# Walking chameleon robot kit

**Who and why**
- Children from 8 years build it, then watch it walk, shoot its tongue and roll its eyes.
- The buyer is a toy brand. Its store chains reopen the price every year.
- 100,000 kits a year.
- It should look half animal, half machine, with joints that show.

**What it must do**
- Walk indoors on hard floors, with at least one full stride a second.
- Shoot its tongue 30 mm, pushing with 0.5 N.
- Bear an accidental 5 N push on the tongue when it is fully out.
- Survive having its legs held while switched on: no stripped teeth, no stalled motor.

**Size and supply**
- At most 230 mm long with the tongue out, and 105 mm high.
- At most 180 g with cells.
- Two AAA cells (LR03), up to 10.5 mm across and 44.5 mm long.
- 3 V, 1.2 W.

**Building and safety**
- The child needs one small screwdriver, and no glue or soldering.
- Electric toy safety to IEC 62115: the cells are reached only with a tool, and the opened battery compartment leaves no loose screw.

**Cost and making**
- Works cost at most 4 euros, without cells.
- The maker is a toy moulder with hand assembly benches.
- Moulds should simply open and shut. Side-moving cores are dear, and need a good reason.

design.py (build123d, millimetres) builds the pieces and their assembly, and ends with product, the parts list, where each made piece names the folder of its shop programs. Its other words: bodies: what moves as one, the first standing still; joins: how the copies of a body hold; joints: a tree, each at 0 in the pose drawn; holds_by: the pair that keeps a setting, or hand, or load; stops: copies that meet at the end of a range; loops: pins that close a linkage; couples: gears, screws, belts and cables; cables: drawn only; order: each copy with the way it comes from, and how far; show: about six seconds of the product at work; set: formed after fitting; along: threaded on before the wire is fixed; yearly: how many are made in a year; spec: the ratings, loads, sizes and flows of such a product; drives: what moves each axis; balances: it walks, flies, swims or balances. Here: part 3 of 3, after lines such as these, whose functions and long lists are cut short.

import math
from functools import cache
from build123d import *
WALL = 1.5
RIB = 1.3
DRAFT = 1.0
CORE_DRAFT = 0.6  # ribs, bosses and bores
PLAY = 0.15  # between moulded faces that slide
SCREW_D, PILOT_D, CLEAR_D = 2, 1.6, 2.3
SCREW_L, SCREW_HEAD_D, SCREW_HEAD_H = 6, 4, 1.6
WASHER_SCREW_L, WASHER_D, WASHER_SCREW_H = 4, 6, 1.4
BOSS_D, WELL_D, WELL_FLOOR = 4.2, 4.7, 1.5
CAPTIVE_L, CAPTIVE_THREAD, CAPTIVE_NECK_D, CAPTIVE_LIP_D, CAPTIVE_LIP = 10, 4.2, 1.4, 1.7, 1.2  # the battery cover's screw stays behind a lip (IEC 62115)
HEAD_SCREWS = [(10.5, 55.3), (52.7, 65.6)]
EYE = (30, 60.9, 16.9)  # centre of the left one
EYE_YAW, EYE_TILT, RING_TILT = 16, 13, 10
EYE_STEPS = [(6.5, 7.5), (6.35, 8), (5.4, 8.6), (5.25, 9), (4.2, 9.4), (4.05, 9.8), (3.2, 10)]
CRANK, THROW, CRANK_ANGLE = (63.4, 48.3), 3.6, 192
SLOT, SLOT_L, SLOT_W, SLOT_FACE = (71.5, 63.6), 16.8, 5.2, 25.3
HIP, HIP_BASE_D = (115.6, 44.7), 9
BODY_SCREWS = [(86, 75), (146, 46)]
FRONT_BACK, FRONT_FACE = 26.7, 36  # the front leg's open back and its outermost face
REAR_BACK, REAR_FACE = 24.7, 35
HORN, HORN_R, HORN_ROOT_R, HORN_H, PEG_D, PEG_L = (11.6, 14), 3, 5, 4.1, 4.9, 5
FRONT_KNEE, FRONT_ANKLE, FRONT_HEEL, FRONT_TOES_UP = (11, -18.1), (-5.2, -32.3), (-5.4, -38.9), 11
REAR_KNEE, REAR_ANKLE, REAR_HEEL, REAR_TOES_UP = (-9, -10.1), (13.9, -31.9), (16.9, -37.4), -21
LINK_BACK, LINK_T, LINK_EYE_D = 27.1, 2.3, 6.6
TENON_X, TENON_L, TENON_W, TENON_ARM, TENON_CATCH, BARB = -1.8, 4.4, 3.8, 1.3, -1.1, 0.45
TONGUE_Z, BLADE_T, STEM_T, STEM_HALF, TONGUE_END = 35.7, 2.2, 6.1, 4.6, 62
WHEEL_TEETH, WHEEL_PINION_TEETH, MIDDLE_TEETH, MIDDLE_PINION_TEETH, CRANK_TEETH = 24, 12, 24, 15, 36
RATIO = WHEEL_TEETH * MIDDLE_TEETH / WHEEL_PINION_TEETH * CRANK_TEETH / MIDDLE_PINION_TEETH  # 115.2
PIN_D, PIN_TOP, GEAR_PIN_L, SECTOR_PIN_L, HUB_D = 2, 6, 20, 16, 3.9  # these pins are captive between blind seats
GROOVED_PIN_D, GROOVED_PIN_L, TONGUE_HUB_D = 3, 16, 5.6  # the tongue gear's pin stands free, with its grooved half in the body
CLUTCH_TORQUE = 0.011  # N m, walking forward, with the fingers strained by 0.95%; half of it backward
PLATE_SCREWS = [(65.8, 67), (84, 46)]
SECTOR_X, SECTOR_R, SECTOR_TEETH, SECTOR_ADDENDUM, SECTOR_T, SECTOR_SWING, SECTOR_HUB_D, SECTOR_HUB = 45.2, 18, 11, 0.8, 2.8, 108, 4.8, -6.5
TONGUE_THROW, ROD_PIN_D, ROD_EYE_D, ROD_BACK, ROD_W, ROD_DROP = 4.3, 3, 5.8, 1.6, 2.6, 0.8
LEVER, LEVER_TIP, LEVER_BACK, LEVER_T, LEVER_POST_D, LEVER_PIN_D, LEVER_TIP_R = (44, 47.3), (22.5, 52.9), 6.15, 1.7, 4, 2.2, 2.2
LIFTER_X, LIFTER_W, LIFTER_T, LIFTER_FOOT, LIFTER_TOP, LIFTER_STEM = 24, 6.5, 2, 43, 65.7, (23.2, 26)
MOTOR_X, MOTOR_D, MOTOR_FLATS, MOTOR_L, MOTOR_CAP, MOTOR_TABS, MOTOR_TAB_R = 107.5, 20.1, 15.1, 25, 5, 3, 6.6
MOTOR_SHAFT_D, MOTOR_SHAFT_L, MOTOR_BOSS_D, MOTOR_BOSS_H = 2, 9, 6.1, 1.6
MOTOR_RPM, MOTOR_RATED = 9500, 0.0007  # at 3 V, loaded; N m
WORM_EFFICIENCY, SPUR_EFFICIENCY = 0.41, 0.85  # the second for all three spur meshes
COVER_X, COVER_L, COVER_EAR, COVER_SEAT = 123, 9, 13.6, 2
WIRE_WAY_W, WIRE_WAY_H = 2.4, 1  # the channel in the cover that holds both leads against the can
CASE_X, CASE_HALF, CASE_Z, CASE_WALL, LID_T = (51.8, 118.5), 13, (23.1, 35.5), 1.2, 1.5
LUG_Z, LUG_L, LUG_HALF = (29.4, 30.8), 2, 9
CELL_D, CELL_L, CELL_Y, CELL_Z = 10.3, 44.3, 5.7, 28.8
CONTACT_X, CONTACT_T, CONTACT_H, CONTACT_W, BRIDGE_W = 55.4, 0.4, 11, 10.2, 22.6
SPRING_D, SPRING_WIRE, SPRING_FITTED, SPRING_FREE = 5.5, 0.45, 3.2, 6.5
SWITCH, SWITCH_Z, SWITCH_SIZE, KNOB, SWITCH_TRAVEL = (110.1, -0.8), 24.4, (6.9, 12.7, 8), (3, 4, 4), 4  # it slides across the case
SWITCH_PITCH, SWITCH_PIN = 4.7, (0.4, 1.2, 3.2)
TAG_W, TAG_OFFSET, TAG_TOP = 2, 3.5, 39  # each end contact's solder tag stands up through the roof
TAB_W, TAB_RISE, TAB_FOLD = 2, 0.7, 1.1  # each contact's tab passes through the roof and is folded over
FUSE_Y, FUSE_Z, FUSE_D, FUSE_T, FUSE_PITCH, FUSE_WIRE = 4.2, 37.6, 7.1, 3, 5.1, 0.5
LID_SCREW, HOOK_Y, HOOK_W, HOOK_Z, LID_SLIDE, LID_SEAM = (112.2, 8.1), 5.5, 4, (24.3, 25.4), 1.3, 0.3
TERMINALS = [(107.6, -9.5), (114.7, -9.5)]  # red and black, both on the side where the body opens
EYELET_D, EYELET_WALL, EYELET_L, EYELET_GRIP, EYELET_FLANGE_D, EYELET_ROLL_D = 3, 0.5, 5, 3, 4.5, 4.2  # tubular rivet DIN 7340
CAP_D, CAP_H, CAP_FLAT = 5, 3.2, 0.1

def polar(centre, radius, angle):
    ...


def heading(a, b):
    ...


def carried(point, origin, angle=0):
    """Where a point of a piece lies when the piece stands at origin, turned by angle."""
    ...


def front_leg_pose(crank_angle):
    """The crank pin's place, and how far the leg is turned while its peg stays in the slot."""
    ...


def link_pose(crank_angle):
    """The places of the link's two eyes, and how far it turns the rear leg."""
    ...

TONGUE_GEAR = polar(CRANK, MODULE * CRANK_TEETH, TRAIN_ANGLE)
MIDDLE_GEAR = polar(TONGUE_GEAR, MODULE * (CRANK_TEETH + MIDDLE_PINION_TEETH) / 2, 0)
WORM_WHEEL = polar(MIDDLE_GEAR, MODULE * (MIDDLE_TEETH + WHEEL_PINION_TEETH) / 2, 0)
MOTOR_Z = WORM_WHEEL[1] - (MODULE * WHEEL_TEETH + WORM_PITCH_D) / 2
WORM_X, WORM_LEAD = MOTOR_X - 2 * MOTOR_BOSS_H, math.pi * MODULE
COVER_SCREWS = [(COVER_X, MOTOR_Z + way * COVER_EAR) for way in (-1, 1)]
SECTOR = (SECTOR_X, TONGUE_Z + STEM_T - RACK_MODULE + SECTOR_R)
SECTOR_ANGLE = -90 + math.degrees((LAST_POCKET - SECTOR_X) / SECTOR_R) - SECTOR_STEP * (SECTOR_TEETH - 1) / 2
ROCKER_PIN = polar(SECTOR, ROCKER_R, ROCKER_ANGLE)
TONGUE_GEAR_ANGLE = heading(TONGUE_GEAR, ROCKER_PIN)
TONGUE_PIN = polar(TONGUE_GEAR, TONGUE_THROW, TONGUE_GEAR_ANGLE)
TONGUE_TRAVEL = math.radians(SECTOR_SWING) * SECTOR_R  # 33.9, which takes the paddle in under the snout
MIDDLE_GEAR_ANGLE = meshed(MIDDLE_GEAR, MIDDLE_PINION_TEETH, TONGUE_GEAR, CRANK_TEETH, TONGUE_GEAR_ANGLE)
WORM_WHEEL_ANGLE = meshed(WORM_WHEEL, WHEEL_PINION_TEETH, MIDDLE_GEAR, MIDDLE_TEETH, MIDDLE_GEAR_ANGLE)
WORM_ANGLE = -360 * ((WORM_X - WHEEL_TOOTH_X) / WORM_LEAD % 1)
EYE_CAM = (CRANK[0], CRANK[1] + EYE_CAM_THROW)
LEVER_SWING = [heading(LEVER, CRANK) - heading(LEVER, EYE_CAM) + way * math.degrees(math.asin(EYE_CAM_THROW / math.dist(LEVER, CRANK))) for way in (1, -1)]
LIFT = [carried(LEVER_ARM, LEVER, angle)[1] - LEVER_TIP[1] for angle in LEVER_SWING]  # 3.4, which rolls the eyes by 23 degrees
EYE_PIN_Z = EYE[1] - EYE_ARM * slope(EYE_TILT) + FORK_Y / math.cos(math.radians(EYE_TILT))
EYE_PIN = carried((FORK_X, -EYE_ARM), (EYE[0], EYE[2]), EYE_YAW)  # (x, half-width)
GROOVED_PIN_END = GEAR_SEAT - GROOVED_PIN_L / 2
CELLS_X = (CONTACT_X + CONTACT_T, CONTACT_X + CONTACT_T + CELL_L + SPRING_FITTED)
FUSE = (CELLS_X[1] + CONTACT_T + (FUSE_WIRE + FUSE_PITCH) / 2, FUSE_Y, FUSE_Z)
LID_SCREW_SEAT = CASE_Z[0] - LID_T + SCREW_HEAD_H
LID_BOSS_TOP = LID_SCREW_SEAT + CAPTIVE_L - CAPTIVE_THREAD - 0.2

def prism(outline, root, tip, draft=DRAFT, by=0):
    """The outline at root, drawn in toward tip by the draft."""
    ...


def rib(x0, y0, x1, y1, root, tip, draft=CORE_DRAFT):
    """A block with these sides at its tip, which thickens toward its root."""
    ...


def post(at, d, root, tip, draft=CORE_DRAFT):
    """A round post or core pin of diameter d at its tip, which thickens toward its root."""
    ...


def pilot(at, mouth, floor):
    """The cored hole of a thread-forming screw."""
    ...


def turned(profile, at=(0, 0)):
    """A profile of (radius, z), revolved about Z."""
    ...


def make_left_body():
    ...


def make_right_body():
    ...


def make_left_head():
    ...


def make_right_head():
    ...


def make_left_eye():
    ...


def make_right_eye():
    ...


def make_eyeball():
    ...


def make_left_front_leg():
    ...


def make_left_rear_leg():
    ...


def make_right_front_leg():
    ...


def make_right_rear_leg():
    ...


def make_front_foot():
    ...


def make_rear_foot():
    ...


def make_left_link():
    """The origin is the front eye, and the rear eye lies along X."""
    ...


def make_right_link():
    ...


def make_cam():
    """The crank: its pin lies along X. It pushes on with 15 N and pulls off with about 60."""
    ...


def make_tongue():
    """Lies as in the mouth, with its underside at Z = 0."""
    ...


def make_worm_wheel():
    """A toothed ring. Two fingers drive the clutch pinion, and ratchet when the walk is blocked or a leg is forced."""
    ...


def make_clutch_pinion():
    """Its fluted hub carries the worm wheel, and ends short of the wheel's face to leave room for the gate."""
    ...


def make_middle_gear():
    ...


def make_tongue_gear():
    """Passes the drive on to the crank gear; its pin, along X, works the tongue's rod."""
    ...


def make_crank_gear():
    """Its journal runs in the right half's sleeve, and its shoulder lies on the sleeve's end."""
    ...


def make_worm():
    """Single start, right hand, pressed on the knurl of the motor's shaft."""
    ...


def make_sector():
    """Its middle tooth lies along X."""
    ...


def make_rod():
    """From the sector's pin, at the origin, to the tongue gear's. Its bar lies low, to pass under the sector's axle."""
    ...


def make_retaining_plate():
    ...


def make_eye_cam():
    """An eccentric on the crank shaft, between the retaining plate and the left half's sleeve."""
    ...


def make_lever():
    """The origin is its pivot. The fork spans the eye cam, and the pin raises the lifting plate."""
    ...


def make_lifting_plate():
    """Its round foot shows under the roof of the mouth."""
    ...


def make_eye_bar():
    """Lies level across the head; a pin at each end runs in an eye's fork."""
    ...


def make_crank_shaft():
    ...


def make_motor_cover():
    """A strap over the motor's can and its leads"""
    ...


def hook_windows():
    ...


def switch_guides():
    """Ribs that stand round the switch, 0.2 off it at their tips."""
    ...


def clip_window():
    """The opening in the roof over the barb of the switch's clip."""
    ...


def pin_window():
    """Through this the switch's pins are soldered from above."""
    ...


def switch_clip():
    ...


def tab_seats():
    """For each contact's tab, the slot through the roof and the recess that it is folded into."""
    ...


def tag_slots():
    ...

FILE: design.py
def make_battery_case():
    """All leads are joined on its open roof."""
    (front, rear), (low, high), half = CASE_X, CASE_Z, CASE_HALF
    roof, inner, partition, edge = high - CASE_WALL, half - CASE_WALL, CELLS_X[1] + CONTACT_T, BRIDGE_W / 2 - 1.1
    switch_end, seat = SWITCH[1] + SWITCH_SIZE[1] / 2, high - EYELET_GRIP
    with BuildPart() as case:
        with BuildSketch(Plane.XY.offset(LUG_Z[0])) as waist, Locations(((front + rear) / 2, 0)):
            RectangleRounded(rear - front, 2 * half, 1)
        extrude(waist.sketch, high - LUG_Z[0], taper=DRAFT)
        extrude(waist.sketch, low - LUG_Z[0], taper=DRAFT)
        chamfer(case.faces().sort_by(Axis.Z)[0].edges(), LID_SEAM)  # the seam against the cover
        add(rib(front - LUG_L, -LUG_HALF, rear + LUG_L, LUG_HALF, *LUG_Z, 0))  # lugs
        add(prism([(front + CASE_WALL, -inner), (rear - CASE_WALL, -inner), (rear - CASE_WALL, inner), (front + CASE_WALL, inner)], low - 0.1, roof, CORE_DRAFT), mode=Mode.SUBTRACT)
        add([rib(x, -inner - 0.3, x + RIB, inner + 0.3, roof + 0.3, CELL_Z + 1) for x in (68, 90)])  # cradles for the cells
        for x, spans in ((CELLS_X[0] + 0.1, ()), (CELLS_X[1] - 1.1, [(-2.4, 2.4)])):  # the contacts' keepers
            add([rib(x, y0, x + 1, y1, roof + 0.3, roof - 2.8) for y0, y1 in ((-inner - 0.3, -edge + 1), *spans, (edge - 1, inner + 0.3))])
        add([along_cell(CELLS_X[0], y) * post((0, 0), CELL_D + 0.4, 0, CELLS_X[1] - CELLS_X[0], 0) for y in (-CELL_Y, CELL_Y)], mode=Mode.SUBTRACT)  # clear from plate to plate, so the shortest pip touches
        add(rib(partition + 0.13, -inner - 0.3, partition + RIB, inner + 0.3, roof + 0.3, low))  # partition behind the end contacts
        add([rib(front + 0.5, y0, CONTACT_X - 0.13, y1, roof + 0.3, low) for y0, y1 in ((-inner - 0.3, -edge), (-0.6, 0.6), (edge, inner + 0.3))])  # backing of the bridge contact
        add(rib(front + 0.5, -TAB_W, CONTACT_X - 0.08, TAB_W, roof + 0.3, roof - 0.6))  # pad under its tab
        add(rib(partition + 0.5, -inner - 0.3, rear - 0.6, switch_end + 0.7, roof + 0.3, seat))  # pad for the eyelets, and seat of the switch
        add([*switch_guides(), switch_clip(), post(LID_SCREW, BOSS_D, roof + 0.3, LID_BOSS_TOP)])
        add([pilot(LID_SCREW, LID_BOSS_TOP, roof), *(post(at, EYELET_D + 0.1, high + 1, high - EYELET_L, 0) for at in TERMINALS), clip_window(), pin_window()], mode=Mode.SUBTRACT)
        add(tab_seats() + tag_slots() + hook_windows(), mode=Mode.SUBTRACT)
    return case.part


def hook_gaps():
    return [rib(CASE_X[0] - 1, y - HOOK_W / 2 - 0.3, CASE_X[0] + CASE_WALL + 0.15, y + HOOK_W / 2 + 0.3, CASE_Z[0] - LID_T - 1, HOOK_Z[0], 0) for y in (-HOOK_Y, HOOK_Y)]


def make_battery_cover():
    (front, rear), top, riser = CASE_X, CASE_Z[0], CASE_X[0] + CASE_WALL + 0.15
    with BuildPart() as lid:
        with BuildSketch(Plane.XY.offset(top - LID_T)), Locations(((front + rear) / 2, 0)):
            RectangleRounded(rear - front - 0.2, 2 * CASE_HALF - 0.2, 0.9)
        extrude(amount=LID_T)
        fillet(lid.faces().sort_by(Axis.Z)[0].edges(), 0.6)
        add([rib(front + 0.25, y - HOOK_W / 2, riser + 1, y + HOOK_W / 2, top - 0.5, HOOK_Z[1], 0) for y in (-HOOK_Y, HOOK_Y)])  # hooks
        add(hook_gaps(), mode=Mode.SUBTRACT)
        add([rib(x, -CELL_Y - 2, x + RIB, CELL_Y + 2, top - 0.5, CELL_Z - CELL_D / 2 - 0.15) for x in (68, 90)])  # ribs under the cells
        add([post(LID_SCREW, WELL_D + 2.2, top - 0.5, SWITCH_Z - PLAY), post(LID_SCREW, BOSS_D + 0.2, top, LID_BOSS_TOP)])  # screw boss
        add([post(LID_SCREW, WELL_D, top - LID_T - 1, LID_SCREW_SEAT), post(LID_SCREW, CAPTIVE_LIP_D, top - 1, LID_BOSS_TOP, 0)], mode=Mode.SUBTRACT)
        add(post(LID_SCREW, CLEAR_D, LID_BOSS_TOP + 1, LID_SCREW_SEAT + CAPTIVE_LIP), mode=Mode.SUBTRACT)  # the loosened screw's thread lies here, behind the lip
        with BuildSketch(Plane.XY.offset(top)), Locations((SWITCH[0] - LID_SLIDE / 2, SWITCH[1])):  # window for the switch's knob
            RectangleRounded(KNOB[0] + LID_SLIDE + 0.8, KNOB[1] + SWITCH_TRAVEL + 1, 0.3)
        extrude(amount=-LID_T, mode=Mode.SUBTRACT)
    return lid.part


def contact_tab(way):
    """The tab on a contact's upper edge: folded toward way along Z, or still straight if way is 0."""
    top = CONTACT_H / 2 + TAB_RISE + CONTACT_T
    with BuildPart() as tab:
        add(rib(-TAB_W / 2, 0, TAB_W / 2, top + (0 if way else TAB_FOLD), 0, CONTACT_T, 0))
        if way:
            add(rib(-TAB_W / 2, top - CONTACT_T, TAB_W / 2, top, CONTACT_T / 2, CONTACT_T / 2 + way * (TAB_FOLD + CONTACT_T / 2), 0))
    return tab.part


def make_bridge_contact(folded=True):
    """Joins the two cells in series."""
    with BuildPart() as contact:
        with BuildSketch():
            RectangleRounded(BRIDGE_W, CONTACT_H, 0.5)
        extrude(amount=CONTACT_T)
        add(contact_tab(-1 if folded else 0))
    return contact.part


def make_end_contact(folded=True):
    """A plate with a straight solder tag beside its tab."""
    with BuildPart() as contact:
        with BuildSketch():
            RectangleRounded(CONTACT_W, CONTACT_H, 0.5)
            with Locations((TAG_OFFSET, 0)):
                Rectangle(TAG_W, TAG_TOP - CELL_Z, align=(Align.CENTER, Align.MIN))
        extrude(amount=CONTACT_T)
        add(contact_tab(1 if folded else 0))
    return contact.part


def make_contact_spring():
    with BuildPart() as spring:
        with BuildSketch():
            Circle(SPRING_D / 2)
            Circle(SPRING_D / 2 - SPRING_WIRE, mode=Mode.SUBTRACT)
        extrude(amount=SPRING_FITTED)
    return spring.part


def make_terminal_cap():
    """Its peg goes into the eyelet by thumb. The lead's strands spread along one of its two flats, and bed into it like a knurl."""
    peg = EYELET_D / 2 - EYELET_WALL + 0.01
    with BuildPart() as cap:
        with BuildSketch():
            Circle(CAP_D / 2)
            with PolarLocations(CAP_D / 2 + 0.3, 6, 30):
                Circle(0.7, mode=Mode.SUBTRACT)
        extrude(amount=CAP_H - 0.4)
        add(turned([(0, 0), (peg, 0), (peg, -3), (peg - 0.3, -3.6), (0, -3.6)]))
        add([rib(-2, way * (peg - CAP_FLAT), 2, way * 2, -4, 0, 0) for way in (-1, 1)], mode=Mode.SUBTRACT)
        add(post((0, 0), 2, CAP_H, 1), mode=Mode.SUBTRACT)
    return cap.part


# Bought parts


def make_motor():
    with BuildPart() as motor:
        for by, long in ((0, MOTOR_L - MOTOR_CAP), (1, MOTOR_L)):
            with BuildSketch():
                Circle((MOTOR_D - by) / 2)
                Rectangle(MOTOR_D, MOTOR_FLATS - by, mode=Mode.INTERSECT)
            extrude(amount=-long)
        fillet(motor.faces().sort_by(Axis.Z)[-1].edges(), 0.9)
        add(post((0, 0), MOTOR_BOSS_D, -MOTOR_L - MOTOR_TABS / 2, MOTOR_BOSS_H, 0))
        add(post((0, 0), MOTOR_SHAFT_D + 0.04, -2.6, MOTOR_BOSS_H + 1, 0), mode=Mode.SUBTRACT)
        with Locations(*[(way * MOTOR_TAB_R, 0, -MOTOR_L - MOTOR_TABS / 2) for way in (-1, 1)]):
            Box(0.4, 2, MOTOR_TABS)
    return motor.part


def make_motor_shaft():
    with BuildPart() as shaft:
        add(post((0, 0), MOTOR_SHAFT_D, -2.5, MOTOR_SHAFT_L, 0))
        chamfer(shaft.edges().group_by(Axis.Z)[-1], 0.2)
    return shaft.part


def make_capacitor():
    """Its two wires lie on the outer faces of the motor's tabs."""
    reach = MOTOR_TAB_R + 0.4
    with BuildPart() as capacitor:
        Cylinder(2, 1.8)
        Box(2 * reach + 0.4, 0.4, 0.4)
        with Locations((-reach, 0, 1.4), (reach, 0, 1.4)):
            Box(0.4, 0.4, 3.2)
    return capacitor.part


def make_switch():
    """Lies as in the case, with its knob down."""
    long, wide, high = SWITCH_SIZE
    with BuildPart() as switch:
        Box(long - 0.4, wide - 0.4, high, align=(Align.CENTER, Align.CENTER, Align.MIN))  # base
        Box(long, wide, high - 0.8, align=(Align.CENTER, Align.CENTER, Align.MIN))  # steel frame
        Box(KNOB[0] + 0.2, KNOB[1] + SWITCH_TRAVEL, 2, mode=Mode.SUBTRACT)
        with Locations((0, 0, high + SWITCH_PIN[2] / 2)), GridLocations(0, SWITCH_PITCH, 1, 3):
            Box(*SWITCH_PIN)
    return switch.part


def make_switch_knob():
    with BuildPart() as knob:
        with Locations((0, SWITCH_TRAVEL / 2, 0.95)):
            Box(KNOB[0], KNOB[1], KNOB[2] + 0.95, align=(Align.CENTER, Align.CENTER, Align.MAX))
    return knob.part


def make_fuse():
    """Lies as over the case's roof. One wire lies along the plus tag, and the other is bent down onto the switch's middle pin."""
    half, tag_end = FUSE_PITCH / 2, TAG_OFFSET - CELL_Y - TAG_W / 2 - FUSE_Y
    x, y = SWITCH[0] - SWITCH_PIN[0] / 2 - FUSE_WIRE - FUSE[0], SWITCH[1] - FUSE_WIRE / 2 - FUSE_Y
    with BuildPart() as fuse:
        Cylinder(FUSE_D / 2, FUSE_T)
        fillet(fuse.edges().filter_by(GeomType.CIRCLE), 0.9)
        for at, end in ((-half, tag_end), (half, y)):
            with Locations((at, end / 2, 0)):
                Box(FUSE_WIRE, -end, FUSE_WIRE)
        with Locations((x + FUSE_WIRE, y, FUSE_WIRE / 2)):
            Box(x + FUSE_WIRE - half, FUSE_WIRE, FUSE_WIRE, align=(Align.MAX, Align.MIN, Align.MAX))
            Box(FUSE_WIRE, FUSE_WIRE, 4, align=(Align.MAX, Align.MIN, Align.MAX))
    return fuse.part


def make_eyelet():
    """As set: its lower end is rolled over."""
    r, bore, flange, roll = EYELET_D / 2, EYELET_D / 2 - EYELET_WALL, EYELET_FLANGE_D / 2, EYELET_ROLL_D / 2
    foot = -EYELET_GRIP - 1.6 * EYELET_WALL
    with BuildPart() as eyelet:
        add(turned([(bore, foot + 0.4), (bore + 0.4, foot), (roll - 0.3, foot), (roll, foot + 0.3), (roll, -EYELET_GRIP), (r, -EYELET_GRIP), (r, 0), (flange, 0), (flange, EYELET_WALL), (bore + 0.4, EYELET_WALL), (bore, 0.1)]))
    return eyelet.part


def make_cell():
    r, shoulder = CELL_D / 2, CELL_L - 1.2
    with BuildPart() as cell:
        add(turned([(0, 0), (r - 0.4, 0), (r, 0.5), (r, shoulder - 0.5), (r - 0.4, shoulder), (1.85, shoulder), (1.85, CELL_L), (0, CELL_L)]))
    return cell.part


def steel_pin(d, long):
    with BuildPart() as pin:
        add(post((0, 0), d, 0, long, 0))
        chamfer(pin.edges().filter_by(GeomType.CIRCLE), d / 10)
    return pin.part


def make_gear_pin():
    return steel_pin(PIN_D, GEAR_PIN_L)


def make_sector_pin():
    return steel_pin(PIN_D, SECTOR_PIN_L)


def make_grooved_pin():
    """Three grooves along its lower half raise ridges that bite into the seat. They are left plain"""
    return steel_pin(GROOVED_PIN_D, GROOVED_PIN_L)


def screw(long, head):
    """A thread-forming screw with a cross recess. head: its profile, from the rim up."""
    top = head[-1][1]
    with BuildPart() as part:
        add(turned([(0, -long), (SCREW_D / 2 - 0.3, -long), (SCREW_D / 2, 0.3 - long), (SCREW_D / 2, 0), *head, (0, top)]))
        for plane in (Plane.XZ, Plane.YZ):
            with BuildSketch(plane):
                Polygon((-1.15, top), (-0.4, top - 1.1), (0.4, top - 1.1), (1.15, top), align=None)
            extrude(amount=0.25, both=True, mode=Mode.SUBTRACT)
    return part.part


def make_screw():
    r = SCREW_HEAD_D / 2
    return screw(SCREW_L, [(r, 0), (r, 0.9), (r - 0.6, SCREW_HEAD_H)])


def make_captive_screw():
    """Its shank is necked between head and thread."""
    r, neck, long = SCREW_HEAD_D / 2, CAPTIVE_NECK_D / 2, CAPTIVE_L - CAPTIVE_THREAD
    with BuildPart() as part:
        add(screw(CAPTIVE_L, [(r, 0), (r, 0.9), (r - 0.6, SCREW_HEAD_H)]))
        add(turned([(neck, 0), (neck, -long), (r, -long), (r, 0)]), mode=Mode.SUBTRACT)
    return part.part


def make_washer_screw():
    r = WASHER_D / 2
    return screw(WASHER_SCREW_L, [(r, 0), (r, 0.45), (2, 0.45), (1.85, 1), (1.3, WASHER_SCREW_H)])


# Places in the product


def side(at=(0, 0), angle=0, out=0):
    """Stands a flat piece up, turned by angle and moved out to the left."""
    return Rot(90, 0, 0) * Pos(*at, out) * Rot(0, 0, angle)


def spot(at, out=0):
    return [at[0], -out, at[1]]


def along_motor(x, angle=0):
    return Location(Plane((x, 0, MOTOR_Z), x_dir=(0, 0, 1), z_dir=(-1, 0, 0))) * Rot(0, 0, angle)


def along_cell(x, y, way=1):
    return Location(Plane((x, y, CELL_Z), x_dir=(0, 1, 0), z_dir=(way, 0, 0)))


def eye_place(way):
    """way: 1 on the left, -1 on the right."""
    return side(EYE[:2], 0, way * EYE[2]) * Rot(0, -way * EYE_YAW, 0) * Rot(-way * EYE_TILT, 0, 0)


def foot_place(heel, toes_up, out):
    return Pos(*heel, out) * Rot(0, 0, -toes_up) * Rot(-90, 0, 0)


def direction(place, axis):
    return list((Location((0, 0, 0), place.orientation) * Pos(axis)).position)


FLIP = Rot(180, 0, 0)
SIDES = {"left": 1, "right": -1}
PHASE = {"left": CRANK_ANGLE, "right": CRANK_ANGLE + 180}
SHOULDER = {name: front_leg_pose(angle) for name, angle in PHASE.items()}
LINK = {name: link_pose(angle) for name, angle in PHASE.items()}
FRONT_MID, REAR_MID = FRONT_BACK + TENON_W / 2, REAR_BACK + TENON_W / 2
CAP_Z = CASE_Z[1] + EYELET_WALL + 0.4


if __name__ == "__main__":
    front_foot, rear_foot, cam, eyeball = make_front_foot(), make_rear_foot(), make_cam(), make_eyeball()
    plain_screw, washer_screw, gear_pin, cell = make_screw(), make_washer_screw(), make_gear_pin(), make_cell()
    end_contact, contact_spring, eyelet, terminal_cap = make_end_contact(), make_contact_spring(), make_eyelet(), make_terminal_cap()
    left_front, right_front = side(*SHOULDER["left"]), side(*SHOULDER["right"])
    left_rear, right_rear = side(HIP, LINK["left"][2]), side(HIP, LINK["right"][2])
    left_link, right_link = (side(front, heading(front, rear)) for front, rear, _ in LINK.values())
    assembly = Compound(children=[
        side() * make_left_body(),  # Left body-1
        side() * make_right_body(),  # Right body-1
        side() * make_left_head(),  # Left head-1
        side() * make_right_head(),  # Right head-1
        eye_place(1) * make_left_eye(),  # Left eye-1
        eye_place(-1) * make_right_eye(),  # Right eye-1
        eye_place(1) * Pos(0, 0, EYE_STEPS[-1][1]) * eyeball,  # Eyeball-1
        eye_place(-1) * FLIP * Pos(0, 0, EYE_STEPS[-1][1]) * eyeball,  # Eyeball-2
        Pos(0, 0, TONGUE_Z) * make_tongue(),  # Tongue-1
        side(CRANK, PHASE["left"]) * cam,  # Cam-1
        side(CRANK, PHASE["right"]) * FLIP * cam,  # Cam-2
        left_front * make_left_front_leg(),  # Left front leg-1
        right_front * make_right_front_leg(),  # Right front leg-1
        left_rear * make_left_rear_leg(),  # Left rear leg-1
        right_rear * make_right_rear_leg(),  # Right rear leg-1
        left_front * foot_place(FRONT_HEEL, FRONT_TOES_UP, FRONT_MID) * front_foot,  # Front foot-1
        right_front * foot_place(FRONT_HEEL, FRONT_TOES_UP, -FRONT_MID) * front_foot,  # Front foot-2
        left_rear * foot_place(REAR_HEEL, REAR_TOES_UP, REAR_MID) * rear_foot,  # Rear foot-1
        right_rear * foot_place(REAR_HEEL, REAR_TOES_UP, -REAR_MID) * rear_foot,  # Rear foot-2
        left_link * make_left_link(),  # Left link-1
        right_link * make_right_link(),  # Right link-1
        along_motor(MOTOR_X) * make_motor(),  # Motor-1
        along_motor(MOTOR_X) * make_motor_shaft(),  # Motor shaft-1
        along_motor(MOTOR_X + MOTOR_L + MOTOR_TABS + 1.5) * make_capacitor(),  # Capacitor-1
        side() * make_motor_cover(),  # Motor cover-1
        along_motor(WORM_X, WORM_ANGLE) * make_worm(),  # Worm-1
        side(WORM_WHEEL, WORM_WHEEL_ANGLE) * make_worm_wheel(),  # Worm wheel-1
        side(WORM_WHEEL, WORM_WHEEL_ANGLE) * make_clutch_pinion(),  # Clutch pinion-1
        side(MIDDLE_GEAR, MIDDLE_GEAR_ANGLE) * make_middle_gear(),  # Middle gear-1
        side(TONGUE_GEAR, TONGUE_GEAR_ANGLE) * make_tongue_gear(),  # Tongue gear-1
        side(CRANK, CRANK_ANGLE) * make_crank_gear(),  # Crank gear-1
        side(CRANK, CRANK_ANGLE + 30) * make_crank_shaft(),  # Crank shaft-1
        *[side(at, 0, PIN_TOP - GEAR_PIN_L) * gear_pin for at in (WORM_WHEEL, MIDDLE_GEAR)],  # Gear pin
        side(TONGUE_GEAR, 0, GROOVED_PIN_END) * make_grooved_pin(),  # Grooved pin-1
        side(SECTOR, 0, PIN_TOP - SECTOR_PIN_L) * make_sector_pin(),  # Sector pin-1
        side(ROCKER_PIN, heading(ROCKER_PIN, TONGUE_PIN)) * make_rod(),  # Rod-1
        side(SECTOR, SECTOR_ANGLE) * make_sector(),  # Sector-1
        side() * make_retaining_plate(),  # Retaining plate-1
        side(CRANK, CRANK_ANGLE) * make_eye_cam(),  # Eye cam-1
        side(LEVER) * make_lever(),  # Lever-1
        side() * make_lifting_plate(),  # Lifting plate-1
        Pos(0, 0, EYE_PIN_Z) * make_eye_bar(),  # Eye bar-1
        Location() * make_battery_case(),  # Battery case-1
        Location() * make_battery_cover(),  # Battery cover-1
        along_cell(CONTACT_X, 0) * make_bridge_contact(),  # Bridge contact-1
        *[along_cell(CELLS_X[1], y) * end_contact for y in (-CELL_Y, CELL_Y)],  # End contact
        along_cell(CELLS_X[0], -CELL_Y) * contact_spring,  # Contact spring-1
        along_cell(CELLS_X[1], CELL_Y, -1) * contact_spring,  # Contact spring-2
        along_cell(CELLS_X[0] + SPRING_FITTED, -CELL_Y) * cell,  # Cell-1
        along_cell(CELLS_X[1] - SPRING_FITTED, CELL_Y, -1) * cell,  # Cell-2
        Pos(FUSE) * make_fuse(),  # Fuse-1
        Pos(*SWITCH, SWITCH_Z) * make_switch(),  # Switch-1
        Pos(*SWITCH, SWITCH_Z) * make_switch_knob(),  # Switch knob-1
        *[Pos(*at, CASE_Z[1]) * eyelet for at in TERMINALS],  # Eyelet
        *[Pos(*at, CAP_Z) * terminal_cap for at in TERMINALS],  # Terminal cap
        *[side(at, 0, -WELL_FLOOR) * FLIP * plain_screw for at in BODY_SCREWS],  # Body screw
        *[side(at, 0, -WELL_FLOOR) * FLIP * plain_screw for at in HEAD_SCREWS],  # Head screw
        *[side(at, 0, COVER_SEAT + WALL) * plain_screw for at in COVER_SCREWS],  # Motor cover screw
        *[side(at, 0, WELL_FLOOR) * plain_screw for at in PLATE_SCREWS],  # Plate screw
        Pos(*LID_SCREW, LID_SCREW_SEAT) * FLIP * make_captive_screw(),  # Battery cover screw-1
        side(SHOULDER["left"][0], 0, FRONT_FACE + PLAY) * washer_screw,  # Leg screw-1
        side(SHOULDER["right"][0], 0, -FRONT_FACE - PLAY) * FLIP * washer_screw,  # Leg screw-2
        side(HIP, 0, REAR_FACE + PLAY) * washer_screw,  # Leg screw-3
        side(HIP, 0, -REAR_FACE - PLAY) * FLIP * washer_screw,  # Leg screw-4
        side(LINK["left"][0], 0, LINK_BACK - PLAY) * FLIP * washer_screw,  # Link screw-1
        side(LINK["right"][0], 0, PLAY - LINK_BACK) * washer_screw,  # Link screw-2
        side(LINK["left"][1], 0, LINK_BACK - PLAY) * FLIP * washer_screw,  # Link screw-3
        side(LINK["right"][1], 0, PLAY - LINK_BACK) * washer_screw,  # Link screw-4
        side(LEVER, 0, LEVER_BACK + LEVER_T + PLAY) * washer_screw,  # Lever screw-1
    ])


def made(material, finish, *names, **flags):
    return {name: {"folder": name.lower().replace(" ", "_"), "material": material, "finish": finish, **flags} for name in names}


def forming_screw(kind, long, grams, neck=0):
    thread = {"male": True, "d": SCREW_D, "pitch": -0.63, "from": [0, 0, -neck], "to": [0, 0, -long]}
    return {"bought": f"thread-forming {kind} screw for plastics, {SCREW_D} x {long}", "material": "steel", "finish": "nickel steel", "grams": grams, "threads": [thread]}


def hinge(name, on, at, out=0, swing=None):
    """swing: the two ends of what the crank makes it do, if it doesn't turn all round."""
    return {"name": name, "type": "hinge", "on": on, "moves": name, "at": spot(at, out), "axis": ACROSS, **({"range": sorted(swing)} if swing else {})}


def put(copies, way, travel=40):
    return {"put": copies, "from": way, "travel": travel}


def lead(finish, *points):
    """An insulated wire through points of the frame."""
    ways = [(Vector(b) - Vector(a)).normalized() for a, b in zip(points[:1] + points, points[1:] + points[-1:])]
    return {"d": 0.8, "finish": finish, "through": [["frame", list(point), list(way)] for point, way in zip(points, ways)]}


def under_cover(way):
    """A lead's points through the motor cover's channel. way: 1 for the upper lead, -1 for the lower."""
    return [(COVER_X + along * COVER_L / 2, -(MOTOR_FLATS + WIRE_WAY_H) / 2, MOTOR_Z + way * WIRE_WAY_W / 5) for along in (-1, -0.5, 0.5, 1)]


GREEN, YELLOW, WHITE, BLACK = "#45ad35 plastic", "#dfe01a plastic", "white plastic", "black plastic"
ACROSS = LEFT = [0, -1, 0]
RIGHT, UP, DOWN, FORWARD, BACKWARD = [0, 1, 0], [0, 0, 1], [0, 0, -1], [-1, 0, 0], [1, 0, 0]
MOTOR = "small brushed DC motor 130, 3 V 1.2 W, 12000 rpm, knurled shaft"
SLIDE_SWITCH = "slide switch SPDT, 12.7 x 6.9, 4 mm travel, lever 4, 3 A"
PINS = ["Gear pin-1", "Gear pin-2", "Grooved pin-1", "Sector pin-1"]
TAG_X, SWITCH_PIN_Z = CELLS_X[1] + CONTACT_T, SWITCH_Z + SWITCH_SIZE[2] + SWITCH_PIN[2]
(RED_X, TERMINAL_Y), (BLACK_X, _) = TERMINALS

FLANGE_R, FLANGE_Z, MOTOR_TAB_X = EYELET_FLANGE_D / 2, CASE_Z[1] + 0.4, MOTOR_X + MOTOR_L + MOTOR_TABS / 2
CRANK_RATED = round(MOTOR_RATED * RATIO * WORM_EFFICIENCY * SPUR_EFFICIENCY, 3)
CRANK_PEAK = round(CLUTCH_TORQUE * RATIO / WHEEL_TEETH * SPUR_EFFICIENCY, 3)  # what the clutch passes on
HIP_SWING, LINK_SWING, EYE_ROLL = 40.1, 31.7, 6.8  # degrees: over one turn of the crank, and for each mm of lift
NUMBERED = [(name, way, k) for k, (name, way) in enumerate(SIDES.items(), 1)]

product = {
    "name": "Walking chameleon kit",
    "yearly": 100000,
    "pieces": {
        **made("ABS", GREEN, "Left body", "Right body", "Left head", "Right head", "Eyeball"),
        **made("acetal (POM)", GREEN, "Left link", "Right link"),
        **made("ABS", YELLOW, "Left front leg", "Right front leg", "Left rear leg", "Right rear leg", "Front foot", "Rear foot"),
        **made("ABS", YELLOW, "Left eye", "Right eye", "Tongue", "Battery case", "Battery cover"),
        **made("ABS", BLACK, "Retaining plate", "Motor cover", "Lifting plate"),
        **made("acetal (POM)", WHITE, "Worm wheel", "Middle gear", "Crank gear", "Rod", "Lever", "Eye bar"),
        **made("acetal (POM)", YELLOW, "Cam"),
        **made("PA6", BLACK, "Sector"),
        **made("PA6", WHITE, "Worm", "Clutch pinion", "Tongue gear", "Eye cam"),
        **made("PP", BLACK, "Terminal cap"),
        **made("steel C45", "steel", "Crank shaft"),  # a lead-free grade, as the child handles it
        **made("brass C260", "nickel", "Bridge contact", "End contact", set=True),
        **made("spring steel", "nickel", "Contact spring"),
        "Motor": {"bought": MOTOR, "material": "steel", "finish": "zinc steel", "grams": 16.6},
        "Motor shaft": {"bought": MOTOR, "material": "steel", "finish": "steel", "grams": 0.3},
        "Capacitor": {"bought": "ceramic disc capacitor 100 nF 50 V", "material": "ceramic", "finish": "#c8782d plastic", "grams": 0.1},
        "Switch": {"bought": SLIDE_SWITCH, "material": "steel", "finish": "zinc steel", "grams": 1.54},
        "Switch knob": {"bought": SLIDE_SWITCH, "material": "pom", "finish": BLACK, "grams": 0.3},
        "Fuse": {"bought": "resettable PTC fuse, radial, holds 0.5 A, trips from 1 A, 60 V", "material": "HDPE", "finish": "#d9a520 plastic", "grams": 0.2},
        "Eyelet": {"bought": f"tubular rivet {EYELET_D} x {EYELET_WALL} x {EYELET_L}, DIN 7340, brass", "material": "brass", "finish": "nickel", "grams": 0.2, "set": True},
        "Cell": {"bought": "CELL AAA", "grams": 11.5},
        "Gear pin": {"bought": f"ISO2338 {PIN_D}x{GEAR_PIN_L}"},
        "Sector pin": {"bought": f"ISO2338 {PIN_D}x{SECTOR_PIN_L}"},
        "Grooved pin": {"bought": f"grooved pin ISO 8745 {GROOVED_PIN_D} x {GROOVED_PIN_L}, half-length taper grooves", "material": "steel", "finish": "steel", "grams": 0.9},
        **{name: forming_screw("pan head", SCREW_L, 0.25) for name in ("Body screw", "Head screw", "Motor cover screw", "Plate screw")},
        "Battery cover screw": forming_screw("captive pan head", CAPTIVE_L, 0.25, CAPTIVE_L - CAPTIVE_THREAD),
        **{name: forming_screw("washer head", WASHER_SCREW_L, 0.25) for name in ("Leg screw", "Link screw", "Lever screw")},
    },
    "bodies": {
        "frame": ["Right body-1", "Left body-1"],
        "crank": ["Crank shaft-1", "Crank gear-1", "Eye cam-1", "Cam-1", "Cam-2", "Leg screw-1", "Leg screw-2"],
        "tongue gear": ["Tongue gear-1"],
        "middle gear": ["Middle gear-1"],
        "worm wheel": ["Worm wheel-1", "Clutch pinion-1"],  # they turn as one until the clutch ratchets
        "worm": ["Worm-1", "Motor shaft-1"],
        "rod": ["Rod-1"],
        "sector": ["Sector-1"],
        "tongue": ["Tongue-1"],
        "lever": ["Lever-1"],
        "lifting plate": ["Lifting plate-1", "Eye bar-1"],
        "switch": ["Switch knob-1"],
        **{f"{name} eye": [f"{name.title()} eye-1", f"Eyeball-{k}"] for name, _, k in NUMBERED},
        **{f"{name} front leg": [f"{name.title()} front leg-1", f"Front foot-{k}", f"Link screw-{k}"] for name, _, k in NUMBERED},
        **{f"{name} rear leg": [f"{name.title()} rear leg-1", f"Rear foot-{k}", f"Link screw-{k + 2}"] for name, _, k in NUMBERED},
        **{f"{name} link": [f"{name.title()} link-1"] for name in SIDES},
    },
    "joins": [
        *[[copy, "Crank shaft-1", "snap"] for copy in ("Cam-1", "Cam-2")],
        *[[f"{name.title()} head-1", f"{name.title()} body-1", "press"] for name in SIDES],  # on the skull's pegs; the screws then draw the halves together
        *[[copy, "Right body-1", "press"] for copy in PINS],
        *[[copy, "Battery case-1", "stake"] for copy in ("Eyelet-1", "Eyelet-2", "Bridge contact-1", "End contact-1", "End contact-2")],  # rolled ends and folded tabs
        ["Switch-1", "Battery case-1", "snap"],
        *[[f"Terminal cap-{k}", f"Eyelet-{k}", "press"] for k in (1, 2)],
        *[[f"Eyeball-{k}", f"{name.title()} eye-1", "snap"] for name, _, k in NUMBERED],
        *[[f"{end.title()} foot-{k}", f"{name.title()} {end} leg-1", "snap"] for name, _, k in NUMBERED for end in ("front", "rear")],
        ["Worm-1", "Motor shaft-1", "press"],
        ["Eye bar-1", "Lifting plate-1", "press"],  # a rib in each body half backs it up
        ["Capacitor-1", "Motor-1", "solder"],
        *[["Fuse-1", copy, "solder"] for copy in ("End contact-1", "Switch-1")],
        ["Contact spring-1", "Bridge contact-1", "solder"],
        ["Contact spring-2", "End contact-2", "solder"],
    ],
    "joints": [
        hinge("crank", "frame", CRANK),
        hinge("tongue gear", "frame", TONGUE_GEAR),
        hinge("middle gear", "frame", MIDDLE_GEAR),
        hinge("worm wheel", "frame", WORM_WHEEL),
        {"name": "worm", "type": "hinge", "on": "frame", "moves": "worm", "at": [MOTOR_X, 0, MOTOR_Z], "axis": FORWARD},
        *[hinge(f"{name} front leg", "crank", SHOULDER[name][0], way * FRONT_MID) for name, way in SIDES.items()],
        *[hinge(f"{name} link", f"{name} front leg", LINK[name][0], way * LINK_BACK, (0, -way * LINK_SWING)) for name, way in SIDES.items()],
        *[hinge(f"{name} rear leg", "frame", HIP, way * REAR_MID, (0, -way * HIP_SWING)) for name, way in SIDES.items()],
        hinge("rod", "tongue gear", TONGUE_PIN, ROD_BACK),
        hinge("sector", "frame", SECTOR, 0, (0, SECTOR_SWING)),
        {"name": "tongue", "type": "slide", "on": "frame", "moves": "tongue", "at": [SECTOR_X, 0, TONGUE_Z], "axis": BACKWARD, "range": [0, TONGUE_TRAVEL]},
        hinge("lever", "frame", LEVER, LEVER_BACK, LEVER_SWING),
        {"name": "lifting plate", "type": "slide", "on": "frame", "moves": "lifting plate", "at": [LIFTER_X, 0, LEVER_TIP[1]], "axis": UP, "range": LIFT},
        *[{"name": f"{name} eye", "type": "hinge", "on": "frame", "moves": f"{name} eye", "at": spot(EYE[:2], way * EYE[2]), "axis": direction(eye_place(way), (1, 0, 0)), "range": sorted(way * EYE_ROLL * lift for lift in LIFT)} for name, way in SIDES.items()],
        {"name": "switch", "type": "slide", "on": "frame", "moves": "switch", "at": [*SWITCH, SWITCH_Z], "axis": LEFT, "range": [0, SWITCH_TRAVEL], "holds_by": ["Switch knob-1", "Switch-1"]},
    ],
    "stops": [
        *[{"joint": "switch", "at": at, "between": ["Switch knob-1", "Switch-1"]} for at in (0, SWITCH_TRAVEL)],
        *[{"joint": "tongue", "at": at, "between": ["Tongue-1", "Right body-1"]} for at in (0, TONGUE_TRAVEL)],
    ],
    "loops": [
        *[{"between": ["frame", f"{name} front leg"], "type": "slot", "along": UP, "at": spot(carried(HORN, *SHOULDER[name]), way * (SLOT_FACE - 1)), "axis": ACROSS} for name, way in SIDES.items()],
        *[{"between": [f"{name} link", f"{name} rear leg"], "at": spot(LINK[name][1], way * (LINK_BACK + 1)), "axis": ACROSS} for name, way in SIDES.items()],
        {"between": ["rod", "sector"], "at": spot(ROCKER_PIN, ROD_BACK + 1), "axis": ACROSS},
        {"between": ["lever", "crank"], "type": "slot", "along": spot(polar((0, 0), 1, heading(LEVER, EYE_CAM))), "at": spot(EYE_CAM, LEVER_BACK + 1), "axis": ACROSS},
        {"between": ["lifting plate", "lever"], "type": "slot", "along": BACKWARD, "at": spot(LEVER_TIP), "axis": ACROSS},
        *[{"between": [f"{name} eye", "lifting plate"], "type": "slot", "along": direction(eye_place(way), (0, 0, 1)), "at": spot((EYE_PIN[0], EYE_PIN_Z), way * EYE_PIN[1]), "axis": direction(eye_place(way), (1, 0, 0))} for name, way in SIDES.items()],
    ],
    "couples": [
        {"follows": "tongue gear", "drive": "crank", "ratio": -1, "between": ["Tongue gear-1", "Crank gear-1"]},
        {"follows": "middle gear", "drive": "tongue gear", "ratio": -CRANK_TEETH / MIDDLE_PINION_TEETH, "between": ["Middle gear-1", "Tongue gear-1"]},
        {"follows": "worm wheel", "drive": "middle gear", "ratio": -MIDDLE_TEETH / WHEEL_PINION_TEETH, "between": ["Clutch pinion-1", "Middle gear-1"]},
        {"follows": "worm", "drive": "worm wheel", "ratio": WHEEL_TEETH, "between": ["Worm-1", "Worm wheel-1"]},
        {"follows": "tongue", "drive": "sector", "ratio": math.radians(SECTOR_R), "between": ["Tongue-1", "Sector-1"]},
    ],
    # The motor's rating is given at the crank shaft, behind the whole train.
    "drives": [{"joint": "crank", "by": ["Motor-1", "Motor shaft-1"], "rated": CRANK_RATED, "peak": CRANK_PEAK, "speed": 6 * MOTOR_RPM / RATIO}],
    "balances": True,  # it walks; it also stands without power
    # One rail: 3 V from two AAA cells in series; the whole loop has 2.4 ohm. The motor takes 0.15 A idle, about 0.4 A walking and 0.54 A at its rated torque.
    # The clutch slips at 0.77 A, which the cells give down to 1.9 V, so a blocked toy ratchets at a mean under the rated current and doesn't stall.
    # A start or a locked motor takes 1.25 A (2.1 A at a stiff 3 V): the switch bears 3 A, and the fuse trips from 1 A.
    # There is no driver, brake or sensor: the worm holds the legs, and the slide switch is the stop.
    # Plus tag - fuse - switch - front eyelet - red lead - motor - black lead - rear eyelet - minus tag. All leads are 28 AWG.
    # The case's two leads are clinched under the eyelets' flanges. The motor's are 80 long with their bare ends: they go round the tail's
    # screw boss and through the motor cover's channel, which leaves them too short to reach the worm or the tongue.
    "cables": [
        lead("red plastic", (SWITCH[0] + 0.2, SWITCH[1] - SWITCH_PITCH, SWITCH_PIN_Z - 0.3), (111, -5.9, 37), (111.2, -7.8, 37), (RED_X + FLANGE_R + 0.2, TERMINAL_Y, FLANGE_Z)),
        lead("black plastic", (TAG_X, CELL_Y + TAG_OFFSET, TAG_TOP - 1), (108, 10.3, 36.8), (114, 7, 36.3), (115.3, -1, 36.3), (BLACK_X, TERMINAL_Y + FLANGE_R + 0.2, FLANGE_Z)),
        lead("red plastic", (RED_X, TERMINAL_Y - 2.8, CAP_Z), (109, -12.5, 40), (113, -9.5, 47), (115, -8.5, 49.5), *under_cover(1),
             (133, -7.5, 51.5), (139.5, -3.5, 52), (143, 0, 51), (149.5, 2, 49), (149, 2, 43), (142.5, 1.5, 42), (137.5, 2, 43.5), (MOTOR_TAB_X, 1, MOTOR_Z - MOTOR_TAB_R)),
        lead("black plastic", (BLACK_X, TERMINAL_Y - 2.8, CAP_Z), (114.5, -12, 42), (114.5, -10, 46.5), (117, -8.5, 49), *under_cover(-1),
             (131.5, -8, 48.5), (139, -4, 44.5), (146, 1, 41), (149, 3, 42.5), (150, 3.5, 47.5), (145.5, 3, 51.5), (141, 2.5, 53.5), (MOTOR_TAB_X, 1, MOTOR_Z + MOTOR_TAB_R)),
    ],
    "order": [
        {"put": ["Right body-1"]},
        put(PINS, LEFT),
        {"group": "crank", "steps": [{"put": ["Crank shaft-1"]}, put(["Cam-2"], RIGHT)]},
        put(["@crank"], RIGHT, 60),
        put(["Crank gear-1"], LEFT),
        {"group": "tongue", "steps": [{"put": ["Tongue-1"]}, put(["Sector-1"], UP)]},
        {"group": "lifter", "steps": [{"put": ["Lifting plate-1"]}, put(["Eye bar-1"], FORWARD)]},
        put(["@tongue", "@lifter"], LEFT),  # together, as the eye bar's pins straddle the sector
        *[put([copy], LEFT) for copy in ("Tongue gear-1", "Middle gear-1", "Clutch pinion-1", "Worm wheel-1", "Rod-1", "Retaining plate-1")],
        put(["Plate screw-1", "Plate screw-2"], LEFT),
        {"group": "motor", "steps": [{"put": ["Motor-1", "Motor shaft-1"]}, put(["Worm-1"], FORWARD), put(["Capacitor-1"], BACKWARD)]},
        put(["@motor"], LEFT),
        put(["Motor cover-1"], LEFT),
        put(["Motor cover screw-1", "Motor cover screw-2"], LEFT),
        put(["Eye cam-1"], LEFT),
        put(["Lever-1"], LEFT),
        put(["Lever screw-1"], LEFT),
        {"group": "bridge", "steps": [{"put": ["Bridge contact-1"]}, put(["Contact spring-1"], BACKWARD)]},
        {"group": "minus", "steps": [{"put": ["End contact-2"]}, put(["Contact spring-2"], FORWARD)]},
        {"group": "case", "steps": [
            {"put": ["Battery case-1"]},
            put(["Eyelet-1", "Eyelet-2"], UP),
            *[put(copies, DOWN) for copies in (["@bridge"], ["@minus"], ["End contact-1"], ["Switch-1", "Switch knob-1"])],
            put(["Fuse-1"], UP),
        ]},
        put(["@case"], LEFT, 50),
        {"put": ["Terminal cap-1", "Terminal cap-2"], "path": [[0, 0, 3.5], [0, -30, 0]]},
        put(["Left body-1"], LEFT, 50),
        put(["Body screw-1", "Body screw-2"], RIGHT),
        *[step for name, way, k in NUMBERED for step in (
            {"group": f"{name} eye", "steps": [{"put": [f"{name.title()} eye-1"]}, put([f"Eyeball-{k}"], direction(eye_place(way), (0, 0, way)))]},
            {"group": f"{name} head", "steps": [{"put": [f"{name.title()} head-1"]}, put([f"@{name} eye"], [0, way, 0])]},  # the eye lies in the half's pockets
            put([f"@{name} head"], [0, -way, 0]),
        )],
        put(["Head screw-1", "Head screw-2"], RIGHT),
        put(["Cam-1"], LEFT),
        *[step for name, way, k in NUMBERED for step in (
            {"group": f"{name} legs", "steps": [
                {"put": [f"{name.title()} link-1"]},
                put([f"{name.title()} front leg-1", f"{name.title()} rear leg-1"], [0, -way, 0]),
                put([f"Link screw-{k}", f"Link screw-{k + 2}"], [0, way, 0]),
                put([f"Front foot-{k}"], spot(polar((0, 0), 1, SHOULDER[name][1] - FRONT_TOES_UP - 90))),
                put([f"Rear foot-{k}"], spot(polar((0, 0), 1, LINK[name][2] - REAR_TOES_UP - 90))),
            ]},
            put([f"@{name} legs"], [0, -way, 0]),
            put([f"Leg screw-{k}", f"Leg screw-{k + 2}"], [0, -way, 0]),
        )],
        put(["Cell-1", "Cell-2"], DOWN),
        {"put": ["Battery cover-1"], "path": [[LID_SLIDE, 0, 0], [0, 0, -8], [-90, 0, 0]]},
        put(["Battery cover screw-1"], DOWN),  # the first time, it forms its thread through the cover's lip
    ],
    "show": [{"move": {"switch": SWITCH_TRAVEL}, "seconds": 0.5}, {"move": {"crank": 2160}, "seconds": 5, "steady": True}, {"move": {"switch": 0}, "seconds": 0.5}],
    "spec": {
        "size": [206, None, 93],
        "grams": 150,  # an estimate, with cells
        "volts": 3,
        "watts": 1.2,
        "work": [{"drive": "crank", "by": "motor", "out": "tongue", "travel": 30, "newtons": 0.5, "rated": 1000 * CRANK_RATED}],
    },
}
